**Kick-off: solar panel cleaning robot**

Solar park operators lose yield to dust, and hand washing is slow and risky on wet glass. We will build a tracked, battery-driven cleaning robot that runs on the modules. It brushes and rinses them while a person steers it by radio from up to 150 m away. The operators own the machines and pay for repairs, so a technician must change a brush in 15 minutes with hand tools.

Volume is 120 a year, at a build cost of about €9,000.

**Work**
- Sweep at least 1.05 m per pass, in both directions without turning round.
- At least 35 m/min. Climb and steer on wet glass at 25 degrees, and hold there if power or radio fails.
- 2.5 hours per charge at 200 W average, on the operators' 25.6 V chargers.
- Mean pressure over the track footprint at most 7.5 kPa. Pass over clamps 12 mm high.
- Brush height set by hand over at least 30 mm, to follow wear.

**Size and handling**
- Width at most 1,315 mm, the gauge of the operators' transfer carriages. Height at most 400 mm, length at most 1,650 mm, not counting the hose and what guides it.
- At most 95 kg. Two people carry it to the row, with no single lift over 40 kg and no tools. Cranes also lift it whole, with hooks of 16 mm bar.

**Water**
- Garden quick connector for 13 to 15 mm hose, up to 8 bar, at most 6.5 l/min at 3 bar.
- It tows 3 kg of filled hose, must not run over it, and survives a 100 N snag.

**Surroundings**
- Outdoors, always wet, parts up to 60 °C in the sun. Nip points of the brush drives guarded, opened only with a tool.

We have a general metalworking shop with sheet, machining, welding and finishing, and regular suppliers of castings, forgings, extrusions, plastics, rubber and electronics.

**Design reasoning**

**What the slope and the glass ask for**

I size for the full 95 kg. On 25 degrees the weight pulls downhill with 95 × 9.81 × sin 25° = 394 N. With a wheel of 48 teeth at 10 mm pitch, the pitch radius is 76.4 mm, so each drive wheel needs 197 N × 0.0764 m = 15 N m. Turning on the spot adds scrub. At a friction of 0.6, with 635 mm of track on the glass and 630 mm between tracks, that is about 11 N m more per wheel, or 26 N m for a few seconds.

The footprint is 2 × 635 × 100 mm. At 95 kg that gives 7.3 kPa, just inside the limit, so neither the wheelbase nor the belt width can shrink much.

**One brush or two**

A single brush would save about 18 kg. But on the return run the tracks would grind over uncleaned grit, or leave their prints behind the brush. I put one brush at each end, so one always clears the way and the other wipes up the marks. Both units are the same but for the colour of one guard and the length of the motor lead, and stand turned by 180 degrees, which halves the number of different pieces.

Width decides the brush drive. The brush gearmotor is 250 mm long. In line with the brush it would leave 1,315 − 250 − 34 for plates and bearings = 1,031 mm, too short for the sweep. So the motor lies behind the hood, and a toothed belt at one end turns the brush at 1:1. The brush can then be 1,200 mm long, with its tufts on a helix so that no lane is left unswept.

**Splitting it for two people**

A one-piece machine cannot meet the 40 kg lift. I split it into a tracked chassis (about 33 kg), a central unit with battery and electrics (about 17 kg) and two brush units (about 18 kg each). These are estimates until weighed. The central unit drops over two acetal cones that accept it one way round only, and two index plungers hold it. Each brush unit hooks onto pins on the rail noses, and spring plungers lock it. Bevelled wear plates lead the arms in.

**Tracks**

Each track has a 24 V, 200 W gearmotor at 36:1. It gives 20 N m rated and 40 N m peak, against 15 and 26 needed. Its 83 rpm moves the belt 480 mm per turn, so 40 m/min. The spring brake of 1.5 N m holds 54 N m at the wheel through the gearbox, losses aside. The two motors are 220 mm long each and lie end to end between rails 464 mm apart inside.

The drive wheels are dished, so that two 6004 bearings reach well into them. With 700 N of belt load 19 mm outside the outer bearing, that bearing carries 700 × 31/12 = 1.8 kN, against about 5 kN static.

Wheels and rollers are turned from acetal, which needs no protection in water. The bearing seats in idlers and rollers are bored 0.5 % tight. At 60 °C a 42 mm seat grows about 0.17 mm away from the steel and had 0.2 mm of grip, which leaves 0.03 mm. Five rollers a side spread the weight between the wheels, and a guide on the belt runs in a groove in the wheels.

The belt carries 25 rubber pads, bonded on. That is 6,000 pads a year, enough to pay for a press mould. Their honeycomb softens them, and flex cuts let them bend round the wheels.

**Brushes**

Each brush has a 180 W gearmotor of 5 N m at 300 rpm. If a whole unit rested on its bristles, with a friction of 0.3, it would need 174 N × 0.3 × 0.085 m = 4.4 N m. At the 10 N m peak the belt pulls 10/0.0239 = 420 N, so a fixed guard covers it, held by two screws.

The unit pivots 184 mm behind the brush axis and swings 6 degrees each way, which is 19 mm up or down. Two star knobs set the height.

**Keeping the hose off the tracks**

A fixed inlet would let the hose wrap round the machine in a turn. A low boom that swings all round carries it instead, and its tip at 762 mm stands beyond the flaps and the sides. At a corner of a brush unit the hose still lies over the hood.

A 100 N snag at the boom's tip gives 76 N m. The hollow spindle, 20 mm outside and 8.8 mm inside, has a section modulus of 756 mm³, so it sees 101 N/mm², and an estimated 150 in the fillet at its foot. The bar is martensitic stainless tempered to 600 N/mm² yield. The boom's bearings are about 52 mm apart and take 1.5 kN each. A channel under the bridge leads the moment down into the cheeks.

**What 120 a year and €9,000 allow**

At this volume I avoid casting tools for the structure. Frame and tray are 5052 aluminium sheet, cut and bent. The wettest plates of the brush units are 304 stainless. Round pieces come from bar. The belt guards share one vacuum-forming tool, white for the rear and clear for the front. Motors, brushes, belts, bearings, valves, enclosure and radio are bought.

**Wires and water**

Motor cables carry 2.5 mm² power cores beside screened signal cores. None crosses an endless joint, and the rear brush lead has a loop for the lift. The stop button and the radio's relay feed the contactor, brakes and water valve in series, so losing either stops the motors, closes the brakes and shuts the water.

Water runs through the boom and a rotary elbow down the spindle, then through strainer, valve and tee to seven nozzles per brush.

**Building and repairing**

The rails go onto the cross members first, then idler axle, wheels, rollers and padded belts. Carrier and skirt close each side. The central unit and brush units are built on the bench and then fitted; plugs, battery and boom follow. To change a brush, the technician takes off the idle end plate, undoes one cross bolt and slides the brush off its drive axle, with no puller. The free end's axle then moves over to the new brush.

**Check against the brief**

- Sweep: met, 1.19 m over the tufts, both ways.
- Width: not shown, 1,314 mm before making tolerances. It is 2 × (618 + 3 + 35) = 1,312 mm with the brush units centred, and each can slide 1 mm sideways on its pins, which adds 2. Guards 1 mm deeper would make 1,316. Their screw heads sit in dimples, since on a flat face they would make 1,319.5. That leaves 1 mm for making tolerances, so their sum must be worked out, with a shorter brush and hood if it is over, and the finished width is to be measured.
- Height: met, 351 mm. Length: met, about 1,480 mm with the brushes raised.
- Mass: limit 95 kg, my tally about 86 kg, over my own budget of 80; to be weighed, as are the single lifts. It comes apart by hand, without tools. At 86 kg the track pressure is 6.6 kPa, which meets the limit.
- Speed: met, 40 m/min. Slope: drive and brake torque met; grip on wet glass to be tested, and the pads' tread changed if friction is under (394 + 29 for the hose)/(95 × 9.81 × cos 25°) = 0.50. A turn on the spot there asks 26/0.0764 = 340 N of one track, which slips at 0.6 × 95 × 9.81 × cos 25°/2 = 253 N, so the controller must be set to allow only wide arcs; their radius is to be found by test.
- Charge: met, 25.6 V × 25 Ah = 640 Wh, of which 2.5 hours at 200 W take 500 and leave a fifth in reserve. A 20 Ah pack would hold 512 Wh, enough only when new and run flat. The pack is 200 mm high, and its pole caps pass 13 mm under the boom. The average draw is to be tested. The voltage suits the operators' chargers; their plug and current are to be asked.
- Clamps: met. The lowest hard edge is the skirt at 15.5 mm; the rubber flaps may brush a clamp.
- Brush height: met, 38 mm between the stops.
- Water: met, 14 × 0.4 = 5.6 l/min at 3 bar. Most fittings are rated 10 bar, but the tee, the inlet nipple, the hose connector and the nozzles carry no rating, so these four are to be tested on their own at 1.5 × 8 = 12, and the whole line at 8, at 60 °C.
- Hose: towing met, 3 × 9.81 = 29 N adds about 1.1 N m a wheel, so 16 of 20 rated. Whether it stays clear of the tracks when the machine drives toward it is to be tested; if not, the boom must get longer. Snag: the spindle meets it. I estimate 175 N/mm² at the edge of the spindle's bolt holes in the sheet, against a yield of 193. That is thin, and to be load-tested; if it bends, the channel must get thicker.
- Crane: four eyes take the hooks, at 95 × 9.81/(4 × cos 45°) = 330 N a leg if all share. Two may bear it all, so each eye is to be proof-loaded to 1.5 × 95 × 9.81/(2 × cos 45°) = 988 N. But two eyes are each pulled inward and upward with 466 N, about 60 mm above and 14 mm outside the root of their two 13 × 5 mm legs: 466 × (60 + 14)/108 = 319 N/mm², against a yield of about 205. That is a miss, so the eyes must get thicker first.
- Radio: rated 200 m, to be tested on site. Heat: bearing seats not shown, as bore tolerance and creep can use up their last 0.03 mm, so a tighter fit must be worked out; electronics to be tested. Wet: electrics are IP65 or better, but bare aluminium can corrode beside stainless steel, so its coating must be settled.
- Guards: met, both brush belts are closed in. The smooth drive shaft behind each hood could wind in a sleeve, so it runs inside a fixed aluminium tube. A cup welded to the tube covers the coupling, and the gearbox's four screws hold it. Brush change in 15 minutes: to be timed.
- Cost: not costed, and to be before release. Bent sheet, bar work, twin brush units and the shared guard tool serve it.

One weak spot stays open: the life of the pad bond is unproven, and needs an endurance run, wet and at 60 °C. The bridge's screws are countersunk. Raised heads would pass the rail flanges with 0.25 mm a side, which bent sheet can use up, and the central unit might jam; flush ones leave 0.25 + 2.75 = 3 mm. Against a dropped spanner the pack's protection board is not enough, so silicone caps cover the battery poles; shrink sleeves for the barrels of their lugs aren't in the model yet. The hood is closed under its handle, since a finger opening there would leave the bristles about 15 mm below. The bar clears the hood by 48 − 11 = 37 mm.

To the buyer: all the open points named here must be settled, and all the tests passed, before we release the machine.

design.py (build123d, millimetres) builds the pieces and their assembly, and ends with product, the parts list, where each made piece names the folder of its shop programs. Its other words: bodies: what moves as one, the first standing still; joins: how the copies of a body hold; joints: a tree, each at 0 in the pose drawn; stops: copies that meet at the end of a range; couples: gears, screws, belts and cables; rolls: how it runs on the floor; cables: drawn only; order: each copy with the way it comes from, and how far; show: about six seconds of the product at work; along: threaded on before the wire is fixed; yearly: how many are made in a year; spec: the ratings, loads, sizes and flows of such a product; drives: what moves each axis; tools: tool points with their payload; harnesses: wires and cables with their ends, holds and runs, cut to length. Part 1 of 4:

FILE: design.py
"""Tracked solar panel cleaning robot: chassis, central unit with hose boom, and two like brush units."""
import math
from collections import defaultdict

from build123d import *


# ---------------------------------------------------------------- sizes: threads, keys and rings
PITCH = {3: 0.5, 4: 0.7, 5: 0.8, 6: 1, 8: 1.25}
CLEAR = {3: 3.2, 4: 4.5, 5: 5.5, 6: 6.6, 8: 8.4}
G18, G14, G38 = (9.73, 0.907), (13.16, 1.337), (16.66, 1.337)  # ISO 228 pipe threads: diameter, pitch
M16_HOLE, SINK_D = 16.3, 11.2  # the countersink takes ISO 10642 M5
CLINCH = {4: (5.4, 7.9, 2), 6: (8.7, 11, 4)}  # self-clinching nuts: hole, body, height
PLUNGER_PIN, PLUNGER_L, PLUNGER_TRAVEL, PLUNGER_HOLE = 8, 26, 12, 9.4  # pin, thread, travel, and the holes that it drops into
RIVET_HOLE, RIVET_GRIP = 4.1, 6
KEY_DEPTH = {5: (3, 2.3), 6: (3.5, 2.8)}  # DIN 6885: in the shaft, in the hub
SHAFT_GROOVE = {15: (14.3, 1.1), 20: (19, 1.3)}  # DIN 471: diameter, width
BORE_GROOVE = (44.5, 1.85)  # DIN 472 for 42
SLIP, TIGHT = 0.02, 0.012  # off a shaft that slides into its bore; on a bearing's seat, m5
ACETAL_SEAT = {28: 27.85, 42: 41.8}  # bores for pressed bearings: 0.5 % tight, so that they grip up to 70 C
WASHER_T, SMALL_WASHER_T, LARGE_WASHER_T = 1.6, 1, 2  # ISO 7089 M6 and M8, ISO 7089 M5, ISO 7093 M8

# ---------------------------------------------------------------- sizes: tracks (heights count from the wheel axles)
BELT_PITCH, WHEEL_TEETH, BELT_TEETH = 10, 48, 175  # T10, ISO 17396
WHEEL_D, BELT_BACK, BELT_TOOTH, TRACK_W, TRACK_Y = 151, 2, 2.5, 100, 315
GAP_W, GAP_DEPTH, GAP_ANGLE, GAP_TIP = 6.6, 3.75, 50, 0.6  # T10 pulley groove and its tip radius, ISO 17396 form N
PITCH_R = WHEEL_TEETH * BELT_PITCH / math.tau
WHEEL_X = (BELT_TEETH - WHEEL_TEETH) * BELT_PITCH / 4
PADS, PAD_L, PAD_H, PAD_CELL, PAD_CORE = 25, 64, 20, 5.4, (1.6, 16)  # the honeycomb lies between these heights
TREAD, TREAD_PITCH, TREAD_BLOCK, TREAD_H = (5, 8), 12.5, 9.5, 2
FLEX_CUT = 1.2  # in the floor of each cross groove, so that a pad bends round the wheels without peeling
AXLE_Z = WHEEL_D / 2 + BELT_BACK + PAD_H
GUIDE_W, GUIDE_H, GUIDE_TAPER, GUIDE_PLAY = 13, 6.5, 2.2, 0.2  # K13 tracking guide of the belts
DISH_RIM, DISH_FLOOR, DISH_DEPTH = 135, 118, 29
WEB_OUT = TRACK_W - DISH_DEPTH  # from the wheel's inner face
DRIVE_WEB, IDLER_WEB, IDLER_SPREAD = 16, 45, 28  # the idler's bearings stand on both sides of the belt's middle
DOWEL_D, DOWEL_L, DOWEL_SEAT, DOWEL_R = 8, 16, 7.97, 26
ROLLER_D, ROLLER_L, ROLLER_PITCH, ROLLER_WAIST = 56, 96, 103, (38, 44)
ROLLER_H = ROLLER_D / 2 + BELT_TOOTH - WHEEL_D / 2
ROLLERS = [(k * ROLLER_PITCH, ROLLER_H) for k in range(-2, 3)]
POSTS = [(-200, 47), (200, 47)]
SKIRT_SCREWS = [(k * ROLLER_PITCH, ROLLER_H) for k in (-1.5, -0.5, 0.5, 1.5)]
SKIRT_EARS = [(-167, -18), (167, -18)]
CARRIER_Y, CARRIER_T, SKIRT_T = 367, 4, 6
EYE_T, EYE_W, EYE_LEG, EYE_HEAD_R = 5, 56, 13, 16
EYE_ROOT, EYE_CRANK, EYE_ANGLE, EYE_LOOP = 20, 37, 20, 26  # flats under the pivot, between the bends and beyond them; the loop stands 15 off the carrier
EYE_BAR = 8  # between the two windows; it lies before the second bend
EYE_PIVOT_D, EYE_COLLAR, EYE_PLAY = 14, 2, 0.4  # the bush that an eye swings on
SIDE_HANDLE_D, SIDE_HANDLE_WALL, SIDE_HANDLE_R, SIDE_HANDLE_REACH, HANDLE_FOOT_T = 25, 2.5, 56, 130, 6
SIDE_HANDLE_FEET = [(-145, 34), (145, 34)]

# ---------------------------------------------------------------- sizes: frame
RAIL_Y, RAIL_T, RAIL_H, RAIL_KNEE, RAIL_END = 236, 4, 70, 372, 518  # outer face, sheet, half height, start and tip of the nose
RAIL_IN = RAIL_Y - RAIL_T
NOSE_SLOPE, NOSE_L, NOSE_T = 11, 136, 8
PIVOT, LIMIT_PIN, PLUNGER, LATCH = (440, 12), (490, -20), (478, 12), (0, 38)
NOSE_SCREWS = [(418, 26), (432, -22)]
NOSE_BEVEL = (20, 6)  # long, deep: leads a brush unit's arms in from 7 aside
KNOB_PAD_X, KNOB_PAD_W, KNOB_PAD_T, KNOB_PAD_LEVEL, KNOB_PAD_SCREWS = 485, 16, 4, 19, (-24, -8)
FLANGE_W, FLANGE_WIDE, FLANGE_STEP, FLANGE_Y = 16, 25, 248, 218.5  # flats of the flanges, where the upper one widens, and its row of holes
MAGNET_X, MAGNET_SCREWS = 300, 30
CROSS_X, CROSS_T, CROSS_TOP = 240, 3, 48
CROSS_SCREWS, GUSSET_SCREWS, GUSSET_Y = [(264, -34), (264, 20)], (165, 205), 212
END_SCREWS = [(375.5, -18), (375.5, 18)]  # motor cover in front, tension blocks behind
COVER_T, COVER_TOP, COVER_HALF = 2, 40, 39
IDLER_AXLE_D, TENSION_Y, TENSION_BLOCK = 25, 254, (20, 25, 52)  # held close to the wheels, which toe 0.18 degrees under 700 N
IDLER_SLACK, IDLER_TAKE_UP = 17, 6  # 10 of slack lift the belt's guide over one wheel
MOTOR_SQ, GEARBOX_D, MOTOR_PILOT, MOTOR_SHAFT = 65, 62, 36, 15
TRACK_GEARBOX_L, TRACK_MOTOR_L, TRACK_BRAKE_L, TRACK_BOLT_R = 70, 105, 45, 35
TRACK_SOCKET, PLUG_RISE, PLUG_REACH, PLUG_TURN = 206, 67.5, 36, 120
HOUSING_PILOT, HOUSING_FLANGE, HOUSING_SEAT, HUB_Z = 46, 8, 42, 78  # from the rail's outer face

# ---------------------------------------------------------------- sizes: central unit (heights count from the glass)
TRAY_L, TRAY_W, TRAY_H, TRAY_T, FOOT_H = 472, 408, 86, 2, 10
TRAY_Z = AXLE_Z - RAIL_H + RAIL_T + CROSS_T + FOOT_H
DECK_Z = TRAY_Z + TRAY_T
FEET = [(x, y) for x in (-210, 210) for y in (-180, 180)]
LOCATORS, LOCATOR_D, LOCATOR_PLAY = [(-178, 172), (-195, -155)], 16, 0.5  # cones that centre the tray, and take it one way round only
LATCH_SLOT = 3  # length of play in the holes that the tray's latches drop into
WALL_SCREW_Z = 116
BRIDGE_Z, BRIDGE_T, BRIDGE_W, BRIDGE_KNEE, BRIDGE_FOOT, BRIDGE_LOW = 248, 4, 90, 120, 310, 102
BRIDGE_Y = TRAY_W / 2 + BRIDGE_T
BRIDGE_SCREWS = (-135, -50, 50, 135)
STOP_X, STOP_Y = -52, 163  # stop button on the far slope of the bridge
SPINDLE_D, SPINDLE_FILLET, SPINDLE_BOLT_R, SPINDLE_FLANGE, SPINDLE_HOLE = 20, 4, 22, 7, 17.2
BOOM_HOUSING, BOOM_BEARING, BOOM_SEAT = (68, 44, 12), (37, 9), 10  # under the boom: diameter, flats, height; its 6904 and that bearing's depth
DOUBLER_W, DOUBLER_T, DOUBLER_H, DOUBLER_SCREWS = 60, 3, 25, (26, 170)  # a channel under the top of the bridge
KNEE_TAB, LIP_TAB, KNEE_SCREWS = 24, (39, 69), [(0, 21), (-13, 54), (13, 54)]  # its tabs and their screws, down each cheek from the knee
BOOM_SQ, BOOM_WALL, BOOM_REACH, BOOM_TAIL, BOOM_Z, BOOM_ANGLE = 40, 2, 762, 56, 295, 190.5
BOOM_SLOT, BOOM_HOLE, BOOM_PLUG_L = (130, 70, 14), 23, 30
BOOM_SCATTER = 0.8  # room for the extrusion's tolerance, EN 755-8
BOOM_PLUG = BOOM_SQ - 2 * BOOM_WALL - BOOM_SCATTER
BATTERY, BATTERY_AT = (130, 195, 200), (-168, -15)
BATTERY_POLES = [(42, -72), (42, 72)]
LEDGE_H, CLAW, CLAW_LIP, CLAW_SCREW = 10.5, (50, 30, 20), 6, 38  # the battery's hold-down ledges, as B13 of EN 50342, and their claws
BATTERY_SLIDE = CLAW_LIP + 1  # out from under the fixed claw
FENCE_H, FENCE_SCREW, FENCE_Y = 26, 120, BATTERY_AT[1] + BATTERY_SLIDE / 2
BOX, BOX_AT, BOX_WALL, LID_H = (180, 300, 136), (122, -10), 3, 14
BOX_BOSSES, BOX_BOSS_H, LID_SCREWS = (120, 256), 20, (164, 284)
GLAND_Z = AXLE_Z + PLUG_RISE
GLANDS = {"left track": (1, 95), "right track": (1, 53), "front brush": (1, -128), "rear brush": (-1, -128), "valve": (-1, 74, 169), "stop": (-1, 94, 138)}  # wall, y, z
INLET, MAIN_SWITCH = (-70, 150), (-15, 158)  # y, z
AERIAL_AT, AERIAL_H = (130, 30), 70  # upright on the lid, under the boom's sweep
PLATE, PLATE_T, STANDOFF_D, STANDOFF_H = (168, 288), 3, 4.2, 8
DRIVE_BOARD, DRIVE_BOARD_AT = (90, 180), (152, 32)
TERMINAL_X, TERMINAL_PITCH, DRIVER_X, RIBBON_AT = -10, 44, 14, {"drive": (-39, 27), "control": (12, 14)}
SUPPLY_POSTS = {"+24V": (-27, -75), "GND": (-37, -58)}  # on the drive board
DRIVE_BOARD_HOLES = [(x, y) for x in (-40, 40) for y in (-85, 85)] + [(x, k * TERMINAL_PITCH) for x in (TERMINAL_X - 16, 40) for k in (-1, 0, 1)]  # posts beside terminals and fuses
CONTROL_BOARD, CONTROL_BOARD_AT = (60, 110), (71, 45)
CONTROL_BOARD_HOLES = [(x, y) for x in (-25, 25) for y in (-50, 50)]
BOARD_T = 1.6
FUSE_AT, CONTACTOR_AT, UNIT_SCREWS = (100, -110), (165, -110), 56
FRONT_PLUG_AT, REAR_PLUG_AT = (346, -80, AXLE_Z + COVER_TOP), (-186, -158, 153)
DRIVE_CABLE_D, LEAD_D = 9.6, 5
INLINE_SQ, INLINE_L, CLIP_T, CLIP_EAR = 27, 65, 3, 23

# ---------------------------------------------------------------- sizes: brush unit (about the brush axis: u forward, w up)
BRUSH_X, BRUSH_D, BRUSH_L, CORE_D, CORE_BORE, CROSS_BOLT_Y = 624, 170, 1200, 56, 25, 560
BRUSH_Z = BRUSH_D / 2
TUFT_ROWS, TUFT_PITCH, TUFT_TWIST = 16, 20, 7.5
LIFT = 6  # degrees each way, 19 mm at the brush
HOOD_Y, HOOD_T, END_T = 618, 2, 3
BACK_U, BACK_LOW, BACK_KNEE = -96, -37, 65
FACETS = {"spray": (51, 72), "top": (154, -10), "lip": (77, -75)}  # length from corner to corner, heading
BROW_R, BROW_ANGLE = 76, FACETS["top"][1] - FACETS["lip"][1]  # the hood is rolled from top to lip
BROW_RUN = BROW_R * math.tan(math.radians(BROW_ANGLE / 2))
HOOD_SCREWS, SEAM = (-450, -200, 200, 450), 30
HANDLE_AT, HANDLE_SPAN, HANDLE_H = 80, 300, 48
RIVETS, STRIP_L, STRIP_W = [190 * k for k in range(-3, 4)], 1180, 16
FRONT_FLAP_W, REAR_FLAP_W, FLAP_T, CORNER_T, FLAP_RIVET_AT = 86, 44, 2, 3, 61
CORNER_RIVETS = [(76, 29), (54, 18)]
NOZZLE_PITCH, NOZZLES, FEED_AT, SPRAY_RISE, FEED_RISE, COUPLER_L = 170, 7, 2, 14, 34, 55
NOZZLE_STEM, NOZZLE_NUT_T, NOZZLE_HOLE, NOZZLE_JET = 12, 3, 10, 0.6
NOZZLE_SLOT = 4  # the middle fitting locates the spray line; slots under the other hexagons take up the cut lengths of its tubes
HOSE_D, HOSE_BORE, TUBE_STOP = 10, 8, 6
ARM_Y, ARM_T, ARM_TOP, ARM_LOW, PIN_D = 245, 3, 60, -58, 12  # top and low: from the pivot
PIN_COLLAR, PIN_SOCKET, PIN_PILOT = 15, (6.05, 5), (6.2, 6.5)  # shoulder on the rail; hexagon socket and its drilled hole: size, depth
ARM_SCREWS, ARM_SCREW_Y, KNOB_X, KNOB_Y, KNOB_STUD = (-12, 46), 222, 497, 221, 70
HOOK_RAMP, HOOK_SEAT = 4, 1.5  # the unit's weight draws the hook home over this ramp
PULLEY_TEETH, BRUSH_BELT_TEETH, BRUSH_BELT_PITCH, BRUSH_BELT_W, DRIVE_ANGLE = 30, 107, 5, 15, 144  # HTD 5M
DRIVE_SPAN = (BRUSH_BELT_TEETH - PULLEY_TEETH) * BRUSH_BELT_PITCH / 2
BRUSH_MOTOR_Y, BRUSH_GEARBOX_L, BRUSH_MOTOR_L, BRUSH_CAP_L, BRUSH_BOLT_R = -65, 85, 140, 25, 26
BRUSH_DRIVE_L = BRUSH_GEARBOX_L + BRUSH_MOTOR_L + BRUSH_CAP_L
BRACKET_SCREWS, BRACKET_FOOT = (22, 50), 22
BEARING_BOLTS, BEARING_H, BEARING_EAR, BEARING_COLLAR = 53, 14, 6.5, 4
CORE_FLOAT = 5  # the short axle slides so far in its bearing as the core grows in the sun
PULLEY_Y, PULLEY_L, COUPLING_L, BELT_TAKE_UP = 623, 28, 50, 1
SHAFT_D, SHAFT_L = 17, 553
GUARD_R, GUARD_H, GUARD_T, GUARD_GAP, GUARD_POSTS, BELT_PLATE_SCREW = 43, 35, 2, 0.5, (58, 136), 90
DIMPLE_D, DIMPLE_DEPTH, DIMPLE_ANGLE, DIMPLE_BLEND = 14, 3, 30, 4  # dimples keep the guards' screw heads within the robot's width
GUARD_SEAT = GUARD_H - DIMPLE_DEPTH

BASE = (Align.CENTER, Align.CENTER, Align.MIN)
HANG = (Align.CENTER, Align.CENTER, Align.MAX)
X, Y, Z = Vector(1, 0, 0), Vector(0, 1, 0), Vector(0, 0, 1)


# ---------------------------------------------------------------- helpers
def at(point, z=Z, x=None):
    """A place with its z axis along z."""
    return Plane(origin=point, x_dir=x, z_dir=z).location


def polar(start, length, heading):
    return start[0] + length * math.cos(math.radians(heading)), start[1] + length * math.sin(math.radians(heading))


def bend_radius(t):
    return t if t <= 2 else t + 1


def setback(t, angle=90):
    """From the outer corner of a bend to where its radius starts."""
    return (bend_radius(t) + t) * math.tan(math.radians(abs(angle) / 2))


def fold(plane, middle, heading, width, angle, t, radius=None):
    """Adds a bend to the sheet that lies on plane, at the edge through middle that faces heading. Gives the plane of the flange, y outward."""
    edge = Plane(plane.location * Location((*middle, 0), (0, 0, heading - 90)))
    radius = radius or bend_radius(t)
    centre = edge.origin + edge.z_dir * (t + radius if angle > 0 else -radius)
    way = edge.x_dir * math.copysign(1, angle)
    with BuildSketch(Plane(edge.origin + edge.z_dir * t / 2, edge.x_dir, edge.y_dir)) as section:
        Rectangle(width, t)
    revolve(section.sketch, Axis(centre, way), abs(angle))
    spin = Axis((0, 0, 0), way)
    return Plane(centre + (edge.origin - centre).rotate(spin, abs(angle)), edge.x_dir, edge.z_dir.rotate(spin, abs(angle)))


def flange(plane, middle, heading, width, angle, t, length, corner=4, radius=None):
    """Adds a bend and a plain flange with rounded corners."""
    leg = fold(plane, middle, heading, width, angle, t, radius)
    with BuildSketch(leg) as face:
        Rectangle(width, length, align=(Align.CENTER, Align.MIN))
        if corner:
            fillet(face.vertices().group_by(Axis.Y)[-1], corner)
    extrude(face.sketch, t, dir=leg.z_dir)
    return leg


def outline(points):
    """A polygon in the open sketch, whichever way its points run."""
    area = sum(a[0] * b[1] - b[0] * a[1] for a, b in zip(points, [*points[1:], points[0]]))
    return Face(Wire.make_polygon([(*p, 0) for p in (points if area > 0 else points[::-1])]))


def both_sides(half):
    """A half outline and its mirror image in x."""
    return [*half, *[(-x, y) for x, y in half[::-1]]]


def pierce(places, d, depth=6):
    with Locations(*places):
        Cylinder(d / 2, 2 * depth, mode=Mode.SUBTRACT)


def rod(d, start, end, mode=Mode.ADD, where=Location()):
    with Locations(where * Pos(0, 0, (start + end) / 2)):
        Cylinder(d / 2, abs(end - start), mode=mode)


def hexagon(flats, start, end, mode=Mode.ADD):
    with BuildSketch(Plane.XY.offset(start)) as face:
        RegularPolygon(flats / 2, 6, major_radius=False)
    extrude(face.sketch, end - start, mode=mode)


def spin(points, mode=Mode.ADD):
    """Revolves a profile of (radius, z) about z."""
    with BuildSketch(Plane.XZ) as profile:
        add(outline(points))
    revolve(profile.sketch, Axis.Z, mode=mode)


def stepped(start, steps, edge=0.5, bore=False):
    """(radius, z) along steps of (diameter, end), with a lead-in on every edge that stands out."""
    sign, points = -1 if bore else 1, []
    for k, (d, end) in enumerate(steps):
        r = d / 2
        lead, tail = [min(edge, sign * (d - steps[n][0]) / 2) if 0 <= n < len(steps) else edge for n in (k - 1, k + 1)]
        points += [(r - sign * lead, start), (r, start + edge)] if lead > 0 else [(r, start)]
        points += [(r, end - edge), (r - sign * tail, end)] if tail > 0 else [(r, end)]
        start = end
    return points


def turned(outside, inside=None):
    spin([*outside, *(inside[::-1] if inside else [(0, outside[-1][1]), (0, outside[0][1])])])


def tap_drill(d, pitch=None):
    return round(d - (pitch or PITCH[d]) + 0.01, 1)


def blind_hole(places, d, depth):
    """A drilled hole with its 118 degree point, down -z of each place."""
    for where in places:
        rod(d, -depth, 0, Mode.SUBTRACT, where)
        with Locations(where * Pos(0, 0, -depth)):
            Cone(0, d / 2, 0.3 * d, align=HANG, mode=Mode.SUBTRACT)


def tapped(places, d, depth):
    """A blind thread, drilled three pitches deeper."""
    blind_hole(places, tap_drill(d), depth + 3 * PITCH[d])
    for where in places:
        rod(d, -depth, 0, Mode.SUBTRACT, where)


def keyseat(d, width, length, z, way=X):
    """A round-ended keyway in a shaft along z."""
    with BuildSketch(Plane(way * (d / 2 - KEY_DEPTH[width][0]) + Z * z, Z, way)) as seat:
        SlotOverall(length, width)
    extrude(seat.sketch, width, mode=Mode.SUBTRACT)


def keyway(d, width, ways=(X,)):
    """Through keyways in a hub."""
    with Locations(*[at((0, 0, 0), Z, way) for way in ways]):
        Box(d / 2 + KEY_DEPTH[width][1], width, 200, align=(Align.MIN, Align.CENTER, Align.CENTER), mode=Mode.SUBTRACT)


def round_loop(s, span, radius, out=0):
    """The point s along a belt's pitch line, clockwise from the top of the wheel at the origin, and out from it; and the heading of its normal."""
    s %= 2 * span + math.tau * radius
    half = span + math.pi * radius
    lower, s = s >= half, s % half
    heading = (-90 if lower else 90) - math.degrees(max(s - span, 0) / radius)
    x = span - min(s, span) if lower else min(s, span)
    return polar((x, 0), radius + out, heading), heading


# ---------------------------------------------------------------- turned profiles
DOWELS = [polar((0, 0), DOWEL_R, heading) for heading in (60, 180, 300)]
WHEEL_OUT = stepped(0, [(WHEEL_D, TRACK_W)], 1)
GUIDE_GROOVE = [(WHEEL_D / 2 - depth, TRACK_W / 2 + s * (GUIDE_W / 2 + GUIDE_PLAY - taper)) for s in (-1, 1) for depth, taper in ((0, 0), (GUIDE_H + 0.5, GUIDE_TAPER))[::-s]]
OUTER_DISH = [(DISH_FLOOR / 2 - 3, WEB_OUT), (DISH_FLOOR / 2 + 1, WEB_OUT + 3), (DISH_RIM / 2, TRACK_W)]


def inner_dish(web):
    return [(DISH_RIM / 2, 0), (DISH_RIM / 2 - 4.5, WEB_OUT - web - 3), (DISH_RIM / 2 - 7.5, WEB_OUT - web)]


DRIVE_WHEEL_IN = inner_dish(DRIVE_WEB) + stepped(WEB_OUT - DRIVE_WEB, [(32, WEB_OUT)], 1, True) + OUTER_DISH
IDLER_SEATS = (WEB_OUT - IDLER_WEB, WEB_OUT - IDLER_WEB + IDLER_SPREAD)  # two 6004: the outer one locates the wheel, the inner one has end room
IDLER_WHEEL_IN = inner_dish(IDLER_WEB) + stepped(IDLER_SEATS[0], [(ACETAL_SEAT[42], IDLER_SEATS[0] + 12.3), (36, IDLER_SEATS[1]), (ACETAL_SEAT[42], WEB_OUT)], 0.5, True) + OUTER_DISH
WHEEL_Y = TRACK_Y - TRACK_W / 2
IDLER_SHOULDER, IDLER_STACK = WHEEL_Y + IDLER_SEATS[0], IDLER_SPREAD + 12
IDLER_END = IDLER_SHOULDER + IDLER_STACK - 0.5
IDLER_AXLE_OUT = stepped(-IDLER_END, [(20 - SLIP, -IDLER_SHOULDER), (IDLER_AXLE_D, IDLER_SHOULDER), (20 - SLIP, IDLER_END)])
HOUSING_OUT = stepped(-3.5, [(HOUSING_PILOT, 0), (84, HOUSING_FLANGE), (54, HUB_Z - 1)])
HOUSING_IN = stepped(-3.5, [(MOTOR_PILOT, HOUSING_SEAT), (42, HUB_Z - 1)], bore=True)  # seat of two 6004 and the lip seal
SLEEVE_Z, SLEEVE_L, SLEEVE_STEP, HUB_FLANGE = -0.5, 41, 23, 6
HUB_L, HUB_SEAT = HUB_FLANGE + DRIVE_WEB - 0.2, HUB_FLANGE + DRIVE_WEB - 1  # the washer nips the wheel's web, then bears on the hub
DRIVE_SHAFT_OUT = stepped(SLEEVE_Z + SLEEVE_STEP, [(20 - SLIP, HOUSING_SEAT - 1), (20 + TIGHT, HOUSING_SEAT + 24), (25, HUB_Z), (20 - SLIP, HUB_Z + HUB_SEAT)])
KEY_PAIR = (Y, -Y)  # square-ended keys in pairs: 40 N m press 76 N/mm2 in the coupling and 61 in the hub
DRIVE_SHAFT_KEYS = [(20, 6, 14, SLEEVE_Z + SLEEVE_STEP + 7), (20, 6, 18, HUB_Z + 12.5)]  # shaft, width, length, middle
DRIVE_SHAFT_SEATS = [(d, width, length + width, z) for d, width, length, z in DRIVE_SHAFT_KEYS]
SLEEVE_OUT, SLEEVE_IN = stepped(0, [(34, SLEEVE_L)]), stepped(0, [(MOTOR_SHAFT, SLEEVE_STEP), (20, SLEEVE_L)], bore=True)
HUB_OUT, HUB_IN = stepped(0, [(70, HUB_FLANGE), (31.9, HUB_L)]), stepped(0, [(20, HUB_L)], bore=True)
ROLLER_OUT = stepped(0, [(ROLLER_D, ROLLER_L)], 1)
ROLLER_IN = stepped(0, [(ACETAL_SEAT[28], 8), (24, ROLLER_L - 8), (ACETAL_SEAT[28], ROLLER_L)], bore=True)  # seats of 6001
SPAN = CARRIER_Y - RAIL_Y
ROLLER_Z = TRACK_Y - ROLLER_L / 2 - RAIL_Y
STUD_DEPTH = 16  # of the stainless studs, behind the carrier's inner face
ROLLER_FLOAT = 0.5  # the outer bearing slides on its journal, clear of the shoulder; the inner one is clamped
ROLLER_AXLE_OUT = stepped(0, [(12 - SLIP, ROLLER_Z + 8), (15, ROLLER_Z + ROLLER_L - 8 - ROLLER_FLOAT), (12 - SLIP, SPAN - WASHER_T)], 0.3)
POST_OUT = stepped(0, [(16, SPAN)])
HANDLE_FOOT_OUT = stepped(0, [(34, HANDLE_FOOT_T), (SIDE_HANDLE_D - 2 * SIDE_HANDLE_WALL - 0.3, 26)])
LOCATOR_OUT, LOCATOR_THREAD = [(LOCATOR_D / 2 - 0.5, 0), (LOCATOR_D / 2, 0.5), (LOCATOR_D / 2, FOOT_H + TRAY_T + 1), (2.5, 28)], 13
SPACERS = {"long": (16, 12.2, ROLLER_Z), "eye": (16, CLEAR[8], SKIRT_T), "idler": (26, 20.2, IDLER_SPREAD - 12), "boom": (10, CLEAR[6], BOOM_SQ - 0.3)}  # outside, bore, length
EYE_BUSH_L = EYE_COLLAR + EYE_T + EYE_PLAY
EYE_BUSH_OUT = stepped(0, [(24, EYE_COLLAR), (EYE_PIVOT_D, EYE_BUSH_L)], 0.3)
PIN_JOURNAL = (PIN_D, NOSE_T - 0.5, 13)  # the arm runs here: diameter, from, to
PIN_OUT = stepped(-16, [(8, 0), (PIN_COLLAR, PIN_JOURNAL[2])])[:-2] + [(PIN_COLLAR / 2, PIN_JOURNAL[2]), (9, 14), (9, 15.5), (8.5, 16)]  # the head's cone leads the arm in
SPINDLE_SHOULDER = BOOM_Z + BOOM_SQ / 2 - BRIDGE_Z  # under the upper bearing, where the boom's moment has run out
SPINDLE_CLIP = SPINDLE_SHOULDER + BEARING_H + 0.2
SPINDLE_TOP = SPINDLE_CLIP + 3
SPINDLE_OUT = stepped(-BRIDGE_T - DOUBLER_T - 11, [(G38[0], 0), (56, SPINDLE_FLANGE), (SPINDLE_D - SLIP, SPINDLE_SHOULDER), (15 - SLIP, SPINDLE_TOP)])
SPINDLE_ROOT = ((SPINDLE_D - SLIP) / 2, SPINDLE_FLANGE)
BOOM_HOUSING_OUT = stepped(-BOOM_HOUSING[2], [(BOOM_HOUSING[0], 0)])
BOOM_HOUSING_IN = stepped(-BOOM_HOUSING[2], [(BOOM_BEARING[0] - 3, -BOOM_SEAT), (BOOM_BEARING[0] - 0.02, 0)], bore=True)  # seat of a 6904, N7
AXLE_SHOULDER = HOOD_Y - END_T - BEARING_H
SHORT_AXLE_OUT = stepped(-60, [(CORE_BORE - 0.1, -CORE_FLOAT), (15 - SLIP, BEARING_H + END_T + 1)])
LONG_AXLE_OUT = stepped(-60, [(CORE_BORE - 0.1, 0), (15 - SLIP, PULLEY_Y + PULLEY_L - AXLE_SHOULDER)])
LONG_AXLE_KEY = (15, 5, 20, PULLEY_Y + 11 - AXLE_SHOULDER)
SHAFT_OUT = stepped(0, [(MOTOR_SHAFT, COUPLING_L / 2), (SHAFT_D, SHAFT_L - (PULLEY_Y + PULLEY_L - HOOD_Y) - BEARING_H), (15 - SLIP, SHAFT_L)])
SHAFT_KEYS = [(15, 5, 20, 13), (15, 5, 20, SHAFT_L - PULLEY_L + 11)]
COUPLING_OUT, COUPLING_IN = stepped(0, [(32, COUPLING_L)], 1), stepped(0, [(15.03, COUPLING_L)], bore=True)
COUPLING_SCREWS = (7, 18, 32, 43)
SHAFT_CUP_FLANGE, SHAFT_CUP_STOP = 4, 59  # the shaft cover's tube starts behind the coupling, and ends 2 before the bearing
SHAFT_CUP_OUT = stepped(0, [(62, SHAFT_CUP_FLANGE), (40, SHAFT_CUP_STOP + 9)])
SHAFT_CUP_IN = stepped(0, [(34, SHAFT_CUP_STOP - 2), (25, SHAFT_CUP_STOP), (28.2, SHAFT_CUP_STOP + 9)], bore=True)
SHAFT_TUBE = (28, 25, HOOD_Y - BEARING_H - 2 + BRUSH_MOTOR_Y - END_T - SHAFT_CUP_STOP)  # outside, bore, length


# ---------------------------------------------------------------- made pieces: chassis
RAIL_WEB = RAIL_H - setback(RAIL_T)
NOSE_TOP = polar((RAIL_KNEE, RAIL_WEB), setback(RAIL_T), 90 - NOSE_SLOPE)
KNOB_PAD_AT = polar(NOSE_TOP, (KNOB_PAD_X - NOSE_TOP[0]) / math.cos(math.radians(NOSE_SLOPE)), -NOSE_SLOPE)


def on_nose(e, y, along=0):
    """A place on the upper flange of a rail's front (1) or rear (-1) nose, from its knob pad; x runs down the slope."""
    (x, h), (a, b) = polar(KNOB_PAD_AT, along, -NOSE_SLOPE), polar((0, 0), 1, -NOSE_SLOPE)
    return at((e * x, y, h), (-e * b, 0, a), (e * a, 0, b))


def flange_holes(y):
    """Place and size of the holes for magnets and knob pads."""
    magnets = [(Pos(e * MAGNET_X + k * MAGNET_SCREWS / 2, y, RAIL_H), CLEAR[4] if k else 9) for e in (-1, 1) for k in (-1, 0, 1)]
    return magnets + [(on_nose(e, y, along), CLEAR[5]) for e in (-1, 1) for along in KNOB_PAD_SCREWS]


def make_left_rail():
    web, half = RAIL_WEB, RAIL_KNEE - 2
    tip = polar((RAIL_KNEE, web), NOSE_L, -NOSE_SLOPE)
    ends = lambda points: [(s * x, h) for x, h in points for s in (-1, 1)]
    with BuildPart() as rail:
        with BuildSketch(Plane.XZ) as face:
            add(outline(both_sides([(RAIL_KNEE, -web), (tip[0], -tip[1]), (RAIL_END, -14), (RAIL_END, 14), tip, (RAIL_KNEE, web)])))
            fillet(face.vertices().filter_by(lambda v: abs(v.X) > RAIL_END - 1), 30)
            for points, d in ((ROLLERS + POSTS + SIDE_HANDLE_FEET + ends([PIVOT, LIMIT_PIN]), CLEAR[8]), (ends(CROSS_SCREWS + END_SCREWS), CLEAR[6]),
                              (ends(NOSE_SCREWS), CLEAR[5]), (ends([PLUNGER]) + [LATCH], M16_HOLE), ([(WHEEL_X, 0)], HOUSING_PILOT + 0.3)):
                with Locations(*points):
                    Circle(d / 2, mode=Mode.SUBTRACT)
            with Locations((WHEEL_X, 0)), PolarLocations(TRACK_BOLT_R, 4, 45):
                Circle(CLEAR[5] / 2, mode=Mode.SUBTRACT)
            with Locations(((IDLER_SLACK - IDLER_TAKE_UP) / 2 - WHEEL_X, 0)):  # the idler axle slides here
                SlotCenterToCenter(IDLER_SLACK + IDLER_TAKE_UP, IDLER_AXLE_D + 0.3, mode=Mode.SUBTRACT)
            with Locations((0, -8)), GridLocations(ROLLER_PITCH, 0, 3, 1):
                RectangleRounded(84, 36, 5, mode=Mode.SUBTRACT)
        extrude(amount=RAIL_T)
        with BuildSketch(fold(Plane.XZ, (0, web), 90, 2 * half, 90, RAIL_T)) as top:  # narrow where the tray passes
            add(outline(both_sides([(half, 0), (half, FLANGE_W), (half - 20, FLANGE_WIDE), (FLANGE_STEP + 9, FLANGE_WIDE), (FLANGE_STEP, FLANGE_W)])))
            fillet(top.vertices().filter_by(lambda v: v.Y > 1), 3)
        extrude(amount=RAIL_T)
        flange(Plane.XZ, (0, -web), -90, 2 * half, 90, RAIL_T, FLANGE_WIDE, 2)
        for up in (1, -1):
            for s in (-1, 1):
                x, h = polar((RAIL_KNEE, web), NOSE_L / 2 + 1, -NOSE_SLOPE)
                flange(Plane.XZ, (s * x, up * h), up * (90 - s * NOSE_SLOPE), NOSE_L - 2, 90, RAIL_T, FLANGE_W, 3)
        pierce([(s * x, GUSSET_Y - RAIL_Y, -RAIL_H) for x in GUSSET_SCREWS for s in (-1, 1)], CLEAR[6])
        for where, d in flange_holes(FLANGE_Y - RAIL_Y):
            pierce([where], d)
    return rail.part


def mirrored(part, plane=Plane.XZ):
    with BuildPart() as other:
        mirror(part, plane)
    return other.part


def make_right_rail():
    return mirrored(make_left_rail())


def make_cross_member():
    back = setback(CROSS_T)
    half, top, low = RAIL_IN - back, CROSS_TOP - back, RAIL_T - RAIL_H + back
    with BuildPart() as member:
        with BuildSketch(Plane.YZ):
            with Locations((0, (top + low) / 2)):
                Rectangle(2 * half, top - low)
                with GridLocations(215, 0, 2, 1):
                    RectangleRounded(180, 66, 8, mode=Mode.SUBTRACT)
        extrude(amount=CROSS_T)
        flange(Plane.YZ, (0, top), 90, 2 * half - 8, 90, CROSS_T, 18)
        for s in (-1, 1):
            flange(Plane.YZ, (s * half, -7), 90 - s * 90, 84, 90, CROSS_T, 28)
        with BuildSketch(fold(Plane.YZ, (0, low), -90, 2 * half - 2, -90, CROSS_T)) as gusset:  # the tray stands on it
            add(outline(both_sides([(half - 1, 0), (half - 1, 82), (170, 82), (110, 20)])))
            fillet(gusset.vertices().filter_by(lambda v: v.Y > 1), 5)
        extrude(amount=CROSS_T)
        pierce([at((x - CROSS_X, s * RAIL_IN, h), Y) for x, h in CROSS_SCREWS for s in (-1, 1)], CLEAR[6])
        pierce([(x - CROSS_X, s * GUSSET_Y, RAIL_T - RAIL_H) for x in GUSSET_SCREWS for s in (-1, 1)], CLEAR[6])
        pierce([(-x - CROSS_X, -y, RAIL_T - RAIL_H) for x, y in LOCATORS], CLEAR[6])
    return member.part


def make_tray_locator():
    with BuildPart() as cone:
        turned(LOCATOR_OUT)
        tapped([at((0, 0, 0), -Z)], 6, LOCATOR_THREAD)
    return cone.part


KNOB_PAD_SIDE = [(-31, 0), (-31, KNOB_PAD_T), (0, KNOB_PAD_T), polar((0, KNOB_PAD_T), KNOB_PAD_LEVEL, NOSE_SLOPE), (32, 2), (32, 0)]


def make_knob_pad():
    with BuildPart() as pad:  # a level seat for the height knob on the sloping nose, and a ramp up to it
        with BuildSketch(Plane.XZ):
            add(outline(KNOB_PAD_SIDE))
        extrude(amount=KNOB_PAD_W / 2, both=True)
        pierce([(x, 0, 0) for x in KNOB_PAD_SCREWS], CLEAR[5])
    return pad.part


def make_motor_cover():
    back = setback(COVER_T)
    top, length = Plane.XY.offset(COVER_TOP - COVER_T), 2 * (RAIL_IN - back)
    with BuildPart() as cover:
        with BuildSketch(top):
            Rectangle(2 * (COVER_HALF - back), length - 4)
            RectangleRounded(32, 142, 6, mode=Mode.SUBTRACT)  # motor sockets
            with GridLocations(0, 290, 1, 2):
                RectangleRounded(34, 110, 5, mode=Mode.SUBTRACT)
            with Locations((FRONT_PLUG_AT[0] - CLIP_EAR - WHEEL_X, FRONT_PLUG_AT[1])):
                Circle(CLEAR[5] / 2, mode=Mode.SUBTRACT)
        extrude(amount=COVER_T)
        flange(top, (back - COVER_HALF, 0), 180, length - 4, -90, COVER_T, 18)
        wall = fold(top, (COVER_HALF - back, 0), 0, length - 4, -90, COVER_T)
        with BuildSketch(wall):
            add(outline(both_sides([(length / 2 - 2, 0), (length / 2, 4), (length / 2, 70)])))
        extrude(amount=COVER_T)
        for s in (-1, 1):
            flange(wall, (s * length / 2, COVER_TOP - back), 90 - s * 90, 58, 90, COVER_T, 28)
        pierce([at((x - WHEEL_X, s * RAIL_IN, h), Y) for x, h in END_SCREWS for s in (-1, 1)], CLEAR[6])
    return cover.part


NOSE_BEVEL_ANGLE = math.degrees(math.atan2(NOSE_BEVEL[1], NOSE_BEVEL[0]))


def nose_bevel(hand):
    """The middle of a nose plate's bevel, z outward."""
    return Location((hand * (RAIL_END - PIVOT[0] - NOSE_BEVEL[0] / 2), -PIVOT[1], NOSE_T - NOSE_BEVEL[1] / 2), (0, hand * NOSE_BEVEL_ANGLE, 0))


def nose_plate(hand):
    """The wear plate on a rail's nose, about the pivot pin; its hexagon holds the plunger's nut."""
    local = lambda p: (hand * (p[0] - PIVOT[0]), p[1] - PIVOT[1])
    with BuildPart() as plate:
        with BuildSketch() as face:
            add(outline([local(p) for p in ((404, -54), (RAIL_END, -36), (RAIL_END, 39), (404, 61))]))
            fillet(face.vertices().filter_by(lambda v: hand * v.X > 0), 30)
            fillet(face.vertices().filter_by(lambda v: hand * v.X < 0), 6)
            with Locations(local(PIVOT), local(LIMIT_PIN)):
                Circle(PIN_COLLAR / 2 + 0.15, mode=Mode.SUBTRACT)
            with Locations(local(PLUNGER)):
                RegularPolygon(12.15, 6, major_radius=False, mode=Mode.SUBTRACT)
        extrude(amount=NOSE_T)
        with Locations(*[(*local(p), NOSE_T) for p in NOSE_SCREWS]):
            CounterSinkHole(CLEAR[5] / 2, SINK_D / 2, counter_sink_angle=90)
        with Locations(nose_bevel(hand)):
            Box(3 * NOSE_BEVEL[0], 2 * RAIL_H, NOSE_T, align=BASE, mode=Mode.SUBTRACT)
    return plate.part


def make_nose_plate_a():
    return nose_plate(1)


def make_nose_plate_b():
    return nose_plate(-1)


def relief(d, pitch, shoulder, way):
    """The groove in which a thread runs out: diameter, from, to."""
    return (round(d - 1.6 * pitch, 1), *sorted((shoulder, shoulder + way * 2.5)))


def groove(d, start, end, outside=30):
    spin([(d / 2, start), (outside, start), (outside, end), (d / 2, end)], Mode.SUBTRACT)


PIN_RELIEF, SPINDLE_RELIEF = relief(8, PITCH[8], 0, -1), relief(*G38, 0, -1)
DRIVE_SHAFT_GROOVE = (SHAFT_GROOVE[20][0], HOUSING_SEAT - SHAFT_GROOVE[20][1], HOUSING_SEAT)
SPINDLE_GROOVE = (SHAFT_GROOVE[15][0], SPINDLE_CLIP, SPINDLE_CLIP + SHAFT_GROOVE[15][1])
HOUSING_CLIP, IDLER_CLIP = HOUSING_SEAT + 24, IDLER_SEATS[1] + 12
END_THREAD, POST_THREAD = 18, 20  # depth of the M8 threads in shaft ends, and in the posts that carry the lifting eyes


def make_mount_pin():
    top = PIN_OUT[-1][1]
    with BuildPart() as pin:  # a 6 mm hexagon key (ISO 2936) holds it while its nut is tightened
        turned(PIN_OUT)
        groove(*PIN_RELIEF)
        groove(*PIN_JOURNAL)
        blind_hole([Pos(0, 0, top)], *PIN_PILOT)
        hexagon(PIN_SOCKET[0], top - PIN_SOCKET[1], top, Mode.SUBTRACT)
    return pin.part


def make_bearing_housing():
    with BuildPart() as housing:
        turned(HOUSING_OUT, HOUSING_IN)
        rod(BORE_GROOVE[0], HOUSING_CLIP, HOUSING_CLIP + BORE_GROOVE[1], Mode.SUBTRACT)
        with PolarLocations(TRACK_BOLT_R, 4, 45):
            Hole(CLEAR[5] / 2)
    return housing.part


def make_drive_shaft():
    with BuildPart() as shaft:
        turned(DRIVE_SHAFT_OUT)
        groove(*DRIVE_SHAFT_GROOVE)
        tapped([Pos(0, 0, DRIVE_SHAFT_OUT[-1][1])], 8, END_THREAD)
        for seat in DRIVE_SHAFT_SEATS:
            for way in KEY_PAIR:
                keyseat(*seat, way)
    return shaft.part


def make_drive_coupling():
    with BuildPart() as sleeve:
        turned(SLEEVE_OUT, SLEEVE_IN)
        keyway(MOTOR_SHAFT, 5)
        keyway(20, 6, KEY_PAIR)
    return sleeve.part


def make_wheel_hub():
    with BuildPart() as hub:
        turned(HUB_OUT, HUB_IN)
        keyway(20, 6, KEY_PAIR)
        with Locations(*DOWELS):
            Hole(DOWEL_SEAT / 2)
    return hub.part


def wheel_teeth():
    """Cuts the groove of the belt's guide and the T10 teeth."""
    spin(GUIDE_GROOVE, Mode.SUBTRACT)
    rim, floor = WHEEL_D / 2, GAP_W / 2 - GAP_DEPTH * math.tan(math.radians(GAP_ANGLE / 2))
    with BuildSketch(mode=Mode.PRIVATE) as gap:
        add(outline(both_sides([(floor, -GAP_DEPTH), (GAP_W / 2, 0), (GAP_W / 2 + 1, 0), (GAP_W / 2 + 1, 1)])))
        fillet(gap.vertices().filter_by(lambda v: abs(v.X) < GAP_W / 2 + 0.5), GAP_TIP)
    with BuildSketch() as gaps:
        with PolarLocations(rim, WHEEL_TEETH):
            add(gap.sketch, rotation=-90)
    extrude(gaps.sketch, TRACK_W, mode=Mode.SUBTRACT)


DOWEL_HOLE = (8.1, DOWEL_L - HUB_FLANGE + 1)


def make_drive_wheel():
    with BuildPart() as wheel:
        turned(WHEEL_OUT, DRIVE_WHEEL_IN)
        wheel_teeth()
        blind_hole([at((*p, WEB_OUT - DRIVE_WEB), -Z) for p in DOWELS], *DOWEL_HOLE)
    return wheel.part


def make_idler_wheel():
    with BuildPart() as wheel:
        turned(WHEEL_OUT, IDLER_WHEEL_IN)
        rod(BORE_GROOVE[0], IDLER_CLIP, IDLER_CLIP + BORE_GROOVE[1], Mode.SUBTRACT)
        wheel_teeth()
    return wheel.part


def make_idler_axle():
    with BuildPart() as axle:
        turned(IDLER_AXLE_OUT)
        tapped([at(Z * s * IDLER_END, Z * s) for s in (-1, 1)], 8, END_THREAD)
        pierce([at(Z * s * TENSION_Y, X) for s in (-1, 1)], 8, IDLER_AXLE_D)  # M8 for the tension screws
    return axle.part


def make_tension_block():
    with BuildPart() as block:  # origin on the rail's outer face
        Box(*TENSION_BLOCK, align=(Align.CENTER, Align.MIN, Align.CENTER))
        pierce([at((0, TENSION_Y - RAIL_Y, 0), X)], CLEAR[8], TENSION_BLOCK[0])
        pierce([at((0, 0, h), Y) for _, h in END_SCREWS], 6, 2 * TENSION_BLOCK[1])
    return block.part


def make_road_roller():
    with BuildPart() as roller:
        turned(ROLLER_OUT, ROLLER_IN)
        groove(ROLLER_WAIST[0], (ROLLER_L - ROLLER_WAIST[1]) / 2, (ROLLER_L + ROLLER_WAIST[1]) / 2)
    return roller.part


def tapped_bar(profile, depth=END_THREAD):
    with BuildPart() as bar:
        turned(profile)
        tapped([at((0, 0, 0), -Z), Pos(0, 0, profile[-1][1])], 8, depth)
    return bar.part


def make_roller_axle():
    return tapped_bar(ROLLER_AXLE_OUT)


def make_carrier_post():
    return tapped_bar(POST_OUT, POST_THREAD)


def ring(outside, bore, length):
    with BuildPart() as tube:
        Cylinder(outside / 2, length, align=BASE)
        Hole(bore / 2)
    return tube.part


def make_axle_spacer():
    return ring(*SPACERS["long"])


def make_idler_spacer():
    return ring(*SPACERS["idler"])


def make_eye_spacer():
    return ring(*SPACERS["eye"])


def make_roller_carrier():
    with BuildPart() as carrier:
        with BuildSketch() as face:
            add(outline(both_sides([(232, -64), (232, -30), (212, 62), (190, 62), (166, 4), (128, -28)])))
            fillet(face.vertices(), 10)
            with Locations(*ROLLERS, *POSTS, *SKIRT_EARS):
                Circle(CLEAR[8] / 2, mode=Mode.SUBTRACT)
            with Locations(*SKIRT_SCREWS):
                Circle(CLEAR[5] / 2, mode=Mode.SUBTRACT)
        extrude(amount=CARRIER_T)
    return carrier.part


def make_side_skirt():
    with BuildPart() as skirt:  # reaches past the belt's edge and fends off the panel clamps
        with BuildSketch() as face:
            add(outline(both_sides([(197, -82), (181, 2), (168, 2), (124, -30)])))
            fillet(face.vertices(), 4)
            with Locations(*ROLLERS[1:-1], *SKIRT_EARS):  # the M8 nuts clamp through spacers, not through the plastic
                Circle(SPACERS["eye"][0] / 2 + 0.4, mode=Mode.SUBTRACT)
            with Locations(*SKIRT_SCREWS):
                Circle(3, mode=Mode.SUBTRACT)
        extrude(amount=SKIRT_T)
    return skirt.part


def make_lifting_eye():
    half, window, r = EYE_W / 2, EYE_W - 2 * EYE_LEG, EYE_T / 2
    notch, legs = r + 0.5, [s * (half - EYE_LEG / 2) for s in (-1, 1)]
    between = lambda a, b: a.shift_origin((a.origin + b.origin) / 2)
    with BuildPart() as eye:  # hangs from its pivot; swung up, its loop stands above the track and clear of its edge
        with BuildSketch():
            Circle(EYE_HEAD_R)
            add(outline(both_sides([polar((0, 0), EYE_HEAD_R, 38), (half, -10), (half, -EYE_ROOT)])))
            Circle((EYE_PIVOT_D + EYE_PLAY) / 2, mode=Mode.SUBTRACT)
            with Locations((0, -EYE_ROOT)):
                RectangleRounded(window, 2 * notch, r, mode=Mode.SUBTRACT)
        extrude(amount=EYE_T)
        crank = between(*[fold(Plane.XY, (x, -EYE_ROOT), -90, EYE_LEG, EYE_ANGLE, EYE_T) for x in legs])
        with BuildSketch(crank):
            Rectangle(EYE_W, EYE_CRANK, align=(Align.CENTER, Align.MIN))
            RectangleRounded(window, 2 * (EYE_CRANK - notch - EYE_BAR), r, mode=Mode.SUBTRACT)
            with Locations((0, EYE_CRANK)):
                RectangleRounded(window, 2 * notch, r, mode=Mode.SUBTRACT)
        extrude(amount=EYE_T)
        beyond = between(*[fold(crank, (x, EYE_CRANK), 90, EYE_LEG, -EYE_ANGLE, EYE_T) for x in legs])
        with BuildSketch(beyond) as loop:  # takes a hook or shackle of 16 mm bar
            add(outline(both_sides([(half, 0), (half, 5), (7, EYE_LOOP)])))
            fillet(loop.vertices().filter_by(lambda v: v.Y > 1), 10)
            with BuildSketch(mode=Mode.SUBTRACT) as opening:
                add(outline(both_sides([(window / 2, 0), (window / 2, notch), (2, EYE_LOOP - 10)])))
                fillet(opening.vertices().filter_by(lambda v: v.Y > 1), r)
        extrude(amount=EYE_T)
    return eye.part


def make_eye_bush():
    with BuildPart() as bush:  # the screw clamps it to the carrier, and leaves the eye free
        turned(EYE_BUSH_OUT)
        Hole(CLEAR[8] / 2)
    return bush.part


def bow(span, reach, radius, d, bore=0):
    """Adds a U of round stock that stands on z = 0."""
    with BuildLine(Plane.XZ) as path:
        FilletPolyline((-span / 2, 0), (-span / 2, reach), (span / 2, reach), (span / 2, 0), radius=radius)
    with BuildSketch(Plane(origin=(-span / 2, 0, 0))) as section:
        Circle(d / 2)
        if bore:
            Circle(bore / 2, mode=Mode.SUBTRACT)
    sweep(section.sketch, path.wire())

def make_side_handle():
    with BuildPart() as handle:
        bow(2 * SIDE_HANDLE_FEET[1][0], SIDE_HANDLE_REACH, SIDE_HANDLE_R, SIDE_HANDLE_D, SIDE_HANDLE_D - 2 * SIDE_HANDLE_WALL)
    return handle.part


def make_handle_foot():
    with BuildPart() as foot:  # TIG-welded all round into the tube's end; its hole vents the tube
        turned(HANDLE_FOOT_OUT)
        Hole(tap_drill(8) / 2)
        rod(8, 0, END_THREAD, Mode.SUBTRACT)
    return foot.part


def pad_cells():
    """The honeycomb that runs across a pad: a flex cut and two cells under each cross groove, one and two halves under each row of blocks."""
    rise = TREAD_PITCH / math.sqrt(3)
    with BuildSketch(Plane.XZ) as cells:
        with Locations((0, sum(PAD_CORE) / 2)):
            for columns, rows in ((TREAD[0] - 1, 2), (TREAD[0], 3)):
                with GridLocations(TREAD_PITCH, rise, columns, rows):
                    RegularPolygon(PAD_CELL / 2, 6, major_radius=False)
            Rectangle(PAD_L, PAD_CORE[1] - PAD_CORE[0], mode=Mode.INTERSECT)
        with Locations((0, PAD_H - TREAD_H)), GridLocations(TREAD_PITCH, 0, TREAD[0] - 1, 1):
            Rectangle(FLEX_CUT, PAD_CELL, align=(Align.CENTER, Align.MAX))
    return cells.sketch


def make_track_pad(cells=True):
    with BuildPart() as pad:  # drawn flat as moulded, also where it bends round a wheel
        Box(PAD_L, TRACK_W, PAD_H - TREAD_H, align=BASE)
        with Locations((0, 0, PAD_H)), GridLocations(TREAD_PITCH, TREAD_PITCH, *TREAD):
            Box(TREAD_BLOCK, TREAD_BLOCK, TREAD_H, align=HANG)
        if cells:
            extrude(pad_cells(), TRACK_W / 2, both=True, mode=Mode.SUBTRACT)
    return pad.part


# ---------------------------------------------------------------- made pieces: central unit
PLUG_BRACKET_SCREWS = [REAR_PLUG_AT[0] - 12, REAR_PLUG_AT[0] + 12]
FENCE_SCREWS = [FENCE_Y + s * FENCE_SCREW for s in (-1, 1)]
CLAW_SCREWS = {s: (BATTERY_AT[0], BATTERY_AT[1] + s * (BATTERY[1] / 2 + CLAW_SCREW)) for s in (-1, 1)}


def grid(middle, size):
    return [(middle[0] + i * size[0] / 2, middle[1] + j * size[1] / 2) for i in (-1, 1) for j in (-1, 1)]


def make_tray():
    back = setback(TRAY_T)
    length, width, screw_z = TRAY_L - 2 * back, TRAY_W - 2 * back, WALL_SCREW_Z - TRAY_Z
    with BuildPart() as tray:
        with BuildSketch():
            Rectangle(length, width)
            for middle, size in ((BOX_AT, (110, 220)), (BATTERY_AT, (80, 140)), ((-35, 0), (90, 320))):
                with Locations(middle):
                    RectangleRounded(*size, 10, mode=Mode.SUBTRACT)
            with Locations(*FEET):
                Circle(CLEAR[6] / 2, mode=Mode.SUBTRACT)
            with Locations(*grid(BOX_AT, BOX_BOSSES)):
                Circle(CLEAR[5] / 2, mode=Mode.SUBTRACT)
            with Locations(*CLAW_SCREWS.values()):
                Circle(CLINCH[6][0] / 2, mode=Mode.SUBTRACT)
            with Locations(LOCATORS[0]):
                Circle((LOCATOR_D + LOCATOR_PLAY) / 2, mode=Mode.SUBTRACT)
            with Locations(LOCATORS[1]):
                SlotCenterToCenter(2, LOCATOR_D + LOCATOR_PLAY, rotation=90, mode=Mode.SUBTRACT)
        extrude(amount=TRAY_T)
        for heading in (0, 90, 180, 270):
            side = heading % 180
            wall = flange(Plane.XY, polar((0, 0), (width if side else length) / 2, heading), heading, (length if side else width) - 2, 90, TRAY_T, TRAY_H - back)
            with BuildSketch(wall):
                for x, size in ((-192, 44), (-85, 120), (85, 120), (192, 44)) if side else ((-140, 70), (-48, 76), (48, 76), (140, 70)):
                    with Locations((x, 33)):
                        RectangleRounded(size, 40, 5)
                with Locations((0, 41)), GridLocations((length if side else width) - 18, 58, 2, 2):  # corner holes
                    Circle(CLEAR[5] / 2)
            extrude(amount=TRAY_T, mode=Mode.SUBTRACT)
        pierce([at((x, s * TRAY_W / 2, screw_z), Y) for x in BRIDGE_SCREWS for s in (-1, 1)], CLEAR[5])
        pierce([at((x, -TRAY_W / 2, screw_z), Y) for x in PLUG_BRACKET_SCREWS], CLEAR[5])
        pierce([at((-TRAY_L / 2, y, screw_z), X) for y in FENCE_SCREWS], CLEAR[5])
    return tray.part


STOP_PLACE = at((STOP_X, STOP_Y, BRIDGE_KNEE - STOP_Y), Y + Z, X)  # from the middle of the bridge's top


def on_cheek(s, x, along, depth=0):
    """A place on the left (1) or right (-1) cheek of the bridge, down from its knee."""
    return at((x, s * BRIDGE_KNEE, 0), Y * s + Z, X * s) * Pos(0, along, -depth)


DOUBLER_PLACES = [Pos(*p, 0) for p in grid((0, 0), DOUBLER_SCREWS)] + [on_cheek(s, *p) for s in (-1, 1) for p in KNEE_SCREWS]


def bridge_holes():
    """The holes that go through both the bridge and its doubler."""
    depth = BRIDGE_T + DOUBLER_T + 1
    pierce([(0, 0, 0)], SPINDLE_HOLE, depth)
    pierce(DOUBLER_PLACES + [Pos(*p, 0) for p in bolt_circle(SPINDLE_BOLT_R)], CLEAR[5], depth)


def make_bridge():
    t, back = BRIDGE_T, setback(BRIDGE_T, 45)
    top, run = Plane.XY.offset(-t), BRIDGE_Y - BRIDGE_KNEE
    slope = run * math.sqrt(2) - 2 * back
    with BuildPart() as bridge:
        with BuildSketch(top):
            Rectangle(BRIDGE_W, 2 * (BRIDGE_KNEE - back))
        extrude(amount=t)
        for s in (-1, 1):
            cheek = fold(top, (0, s * (BRIDGE_KNEE - back)), s * 90, BRIDGE_W, -45, t)
            with BuildSketch(cheek):
                add(outline(both_sides([(BRIDGE_W / 2, 0), (BRIDGE_W / 2 + 2, 8), (BRIDGE_FOOT / 2, slope - 8), (BRIDGE_FOOT / 2, slope)])))
            extrude(amount=t)
            flange(cheek, (0, slope), 90, BRIDGE_FOOT, -45, t, BRIDGE_Z - run - back - BRIDGE_LOW)
            with Locations(*[at((x, s * BRIDGE_Y, WALL_SCREW_Z - BRIDGE_Z), Y * s) for x in BRIDGE_SCREWS]):  # flush heads pass the rails' flanges
                CounterSinkHole(CLEAR[5] / 2, SINK_D / 2, depth=2 * BRIDGE_T, counter_sink_angle=90)
            with BuildSketch(Plane((LATCH[0], s * BRIDGE_Y, AXLE_Z + LATCH[1] - BRIDGE_Z), X, Y)):
                SlotCenterToCenter(LATCH_SLOT, PLUNGER_HOLE)
            extrude(amount=2 * t, both=True, mode=Mode.SUBTRACT)
            y = abs(BOX_AT[1] + s * LID_SCREWS[1] / 2) + 1
            pierce([at((BOX_AT[0] - LID_SCREWS[0] / 2, s * y, BRIDGE_KNEE - y), Y * s + Z)], 10)  # a key reaches the box's rear lid screws
        pierce([STOP_PLACE], M16_HOLE)
        bridge_holes()
    return bridge.part


def make_bridge_doubler():
    t, back = DOUBLER_T, setback(DOUBLER_T)
    web, width = Plane.XY.offset(-BRIDGE_T - t), DOUBLER_W - 2 * back
    half = BRIDGE_KNEE - BRIDGE_T * math.tan(math.radians(22.5)) - setback(t, 45)
    on_lip = lambda along: ((p := on_cheek(1, 0, along, BRIDGE_T + back).position).Y, -p.Z - BRIDGE_T - back)
    toe, middle = on_lip(LIP_TAB[1]), on_lip(sum(LIP_TAB) / 2)
    shoulder, heel = toe[0] - toe[1], polar(toe, 12, 135)
    with BuildPart() as doubler:  # its lips run on through the knees, and lead the boom's moment into the cheeks
        with BuildSketch(web):
            Rectangle(width, 2 * half)
        extrude(amount=t)
        for s in (-1, 1):
            flange(web, (0, s * half), s * 90, width, -45, t, KNEE_TAB)
            lip = fold(web, (s * width / 2, 0), 90 - s * 90, 2 * half - 4 * t, -90, t)
            with BuildSketch(lip) as face:
                add(outline(both_sides([(shoulder, 0), toe, heel, (BRIDGE_KNEE, heel[1]), (16, DOUBLER_H - back)])))  # shallow over the strainer's bowl
                fillet(face.vertices().filter_by(lambda v: v.Y > 1 and abs(v.X) < BRIDGE_KNEE + 1), 80)
            extrude(amount=t)
            for e in (-1, 1):
                flange(lip, (e * middle[0], middle[1]), e * 45 - 90, LIP_TAB[1] - LIP_TAB[0], -90, t, width / 2 - 3)
        bridge_holes()
    return doubler.part


FENCE_DEPTH = BATTERY[0] + 2


def make_battery_fence():
    t, r = TRAY_T, bend_radius(TRAY_T)
    front, half = Plane.YZ.offset(FENCE_DEPTH), (BATTERY[1] + BATTERY_SLIDE) / 2 + 1 - r
    with BuildPart() as fence:  # origin on the tray's rear wall
        with BuildSketch(front):
            Rectangle(2 * half, FENCE_H)
        extrude(amount=t)
        for s in (-1, 1):
            length = FENCE_DEPTH - r - setback(t)
            leg = flange(front, (s * half, 0), 90 - s * 90, FENCE_H, -90, t, length, 0)
            flange(leg, (0, length), 90, FENCE_H, 90, t, 24)
            pierce([at((0, s * FENCE_SCREW, 0), X)], CLEAR[5])
    return fence.part


CLAW_REBATE = LEDGE_H + 0.3
CLAW_SLOT = (CLAW_SCREW - BATTERY_SLIDE, 2 * BATTERY_SLIDE + CLEAR[6], CLEAR[6])  # middle, length, width


def make_battery_claw():
    length, width, height = CLAW
    with BuildPart() as claw:  # origin at the foot of the battery's end; slackened, it slides back along x
        with BuildSketch(Plane.XZ):
            add(outline([(0, 0), (length, 0), (length, height), (-CLAW_LIP, height), (-CLAW_LIP, CLAW_REBATE), (0, CLAW_REBATE)]))
        extrude(amount=width / 2, both=True)
        with BuildSketch(Plane(origin=(CLAW_SLOT[0], 0, 0))):
            SlotOverall(*CLAW_SLOT[1:])
        extrude(amount=height, mode=Mode.SUBTRACT)
    return claw.part
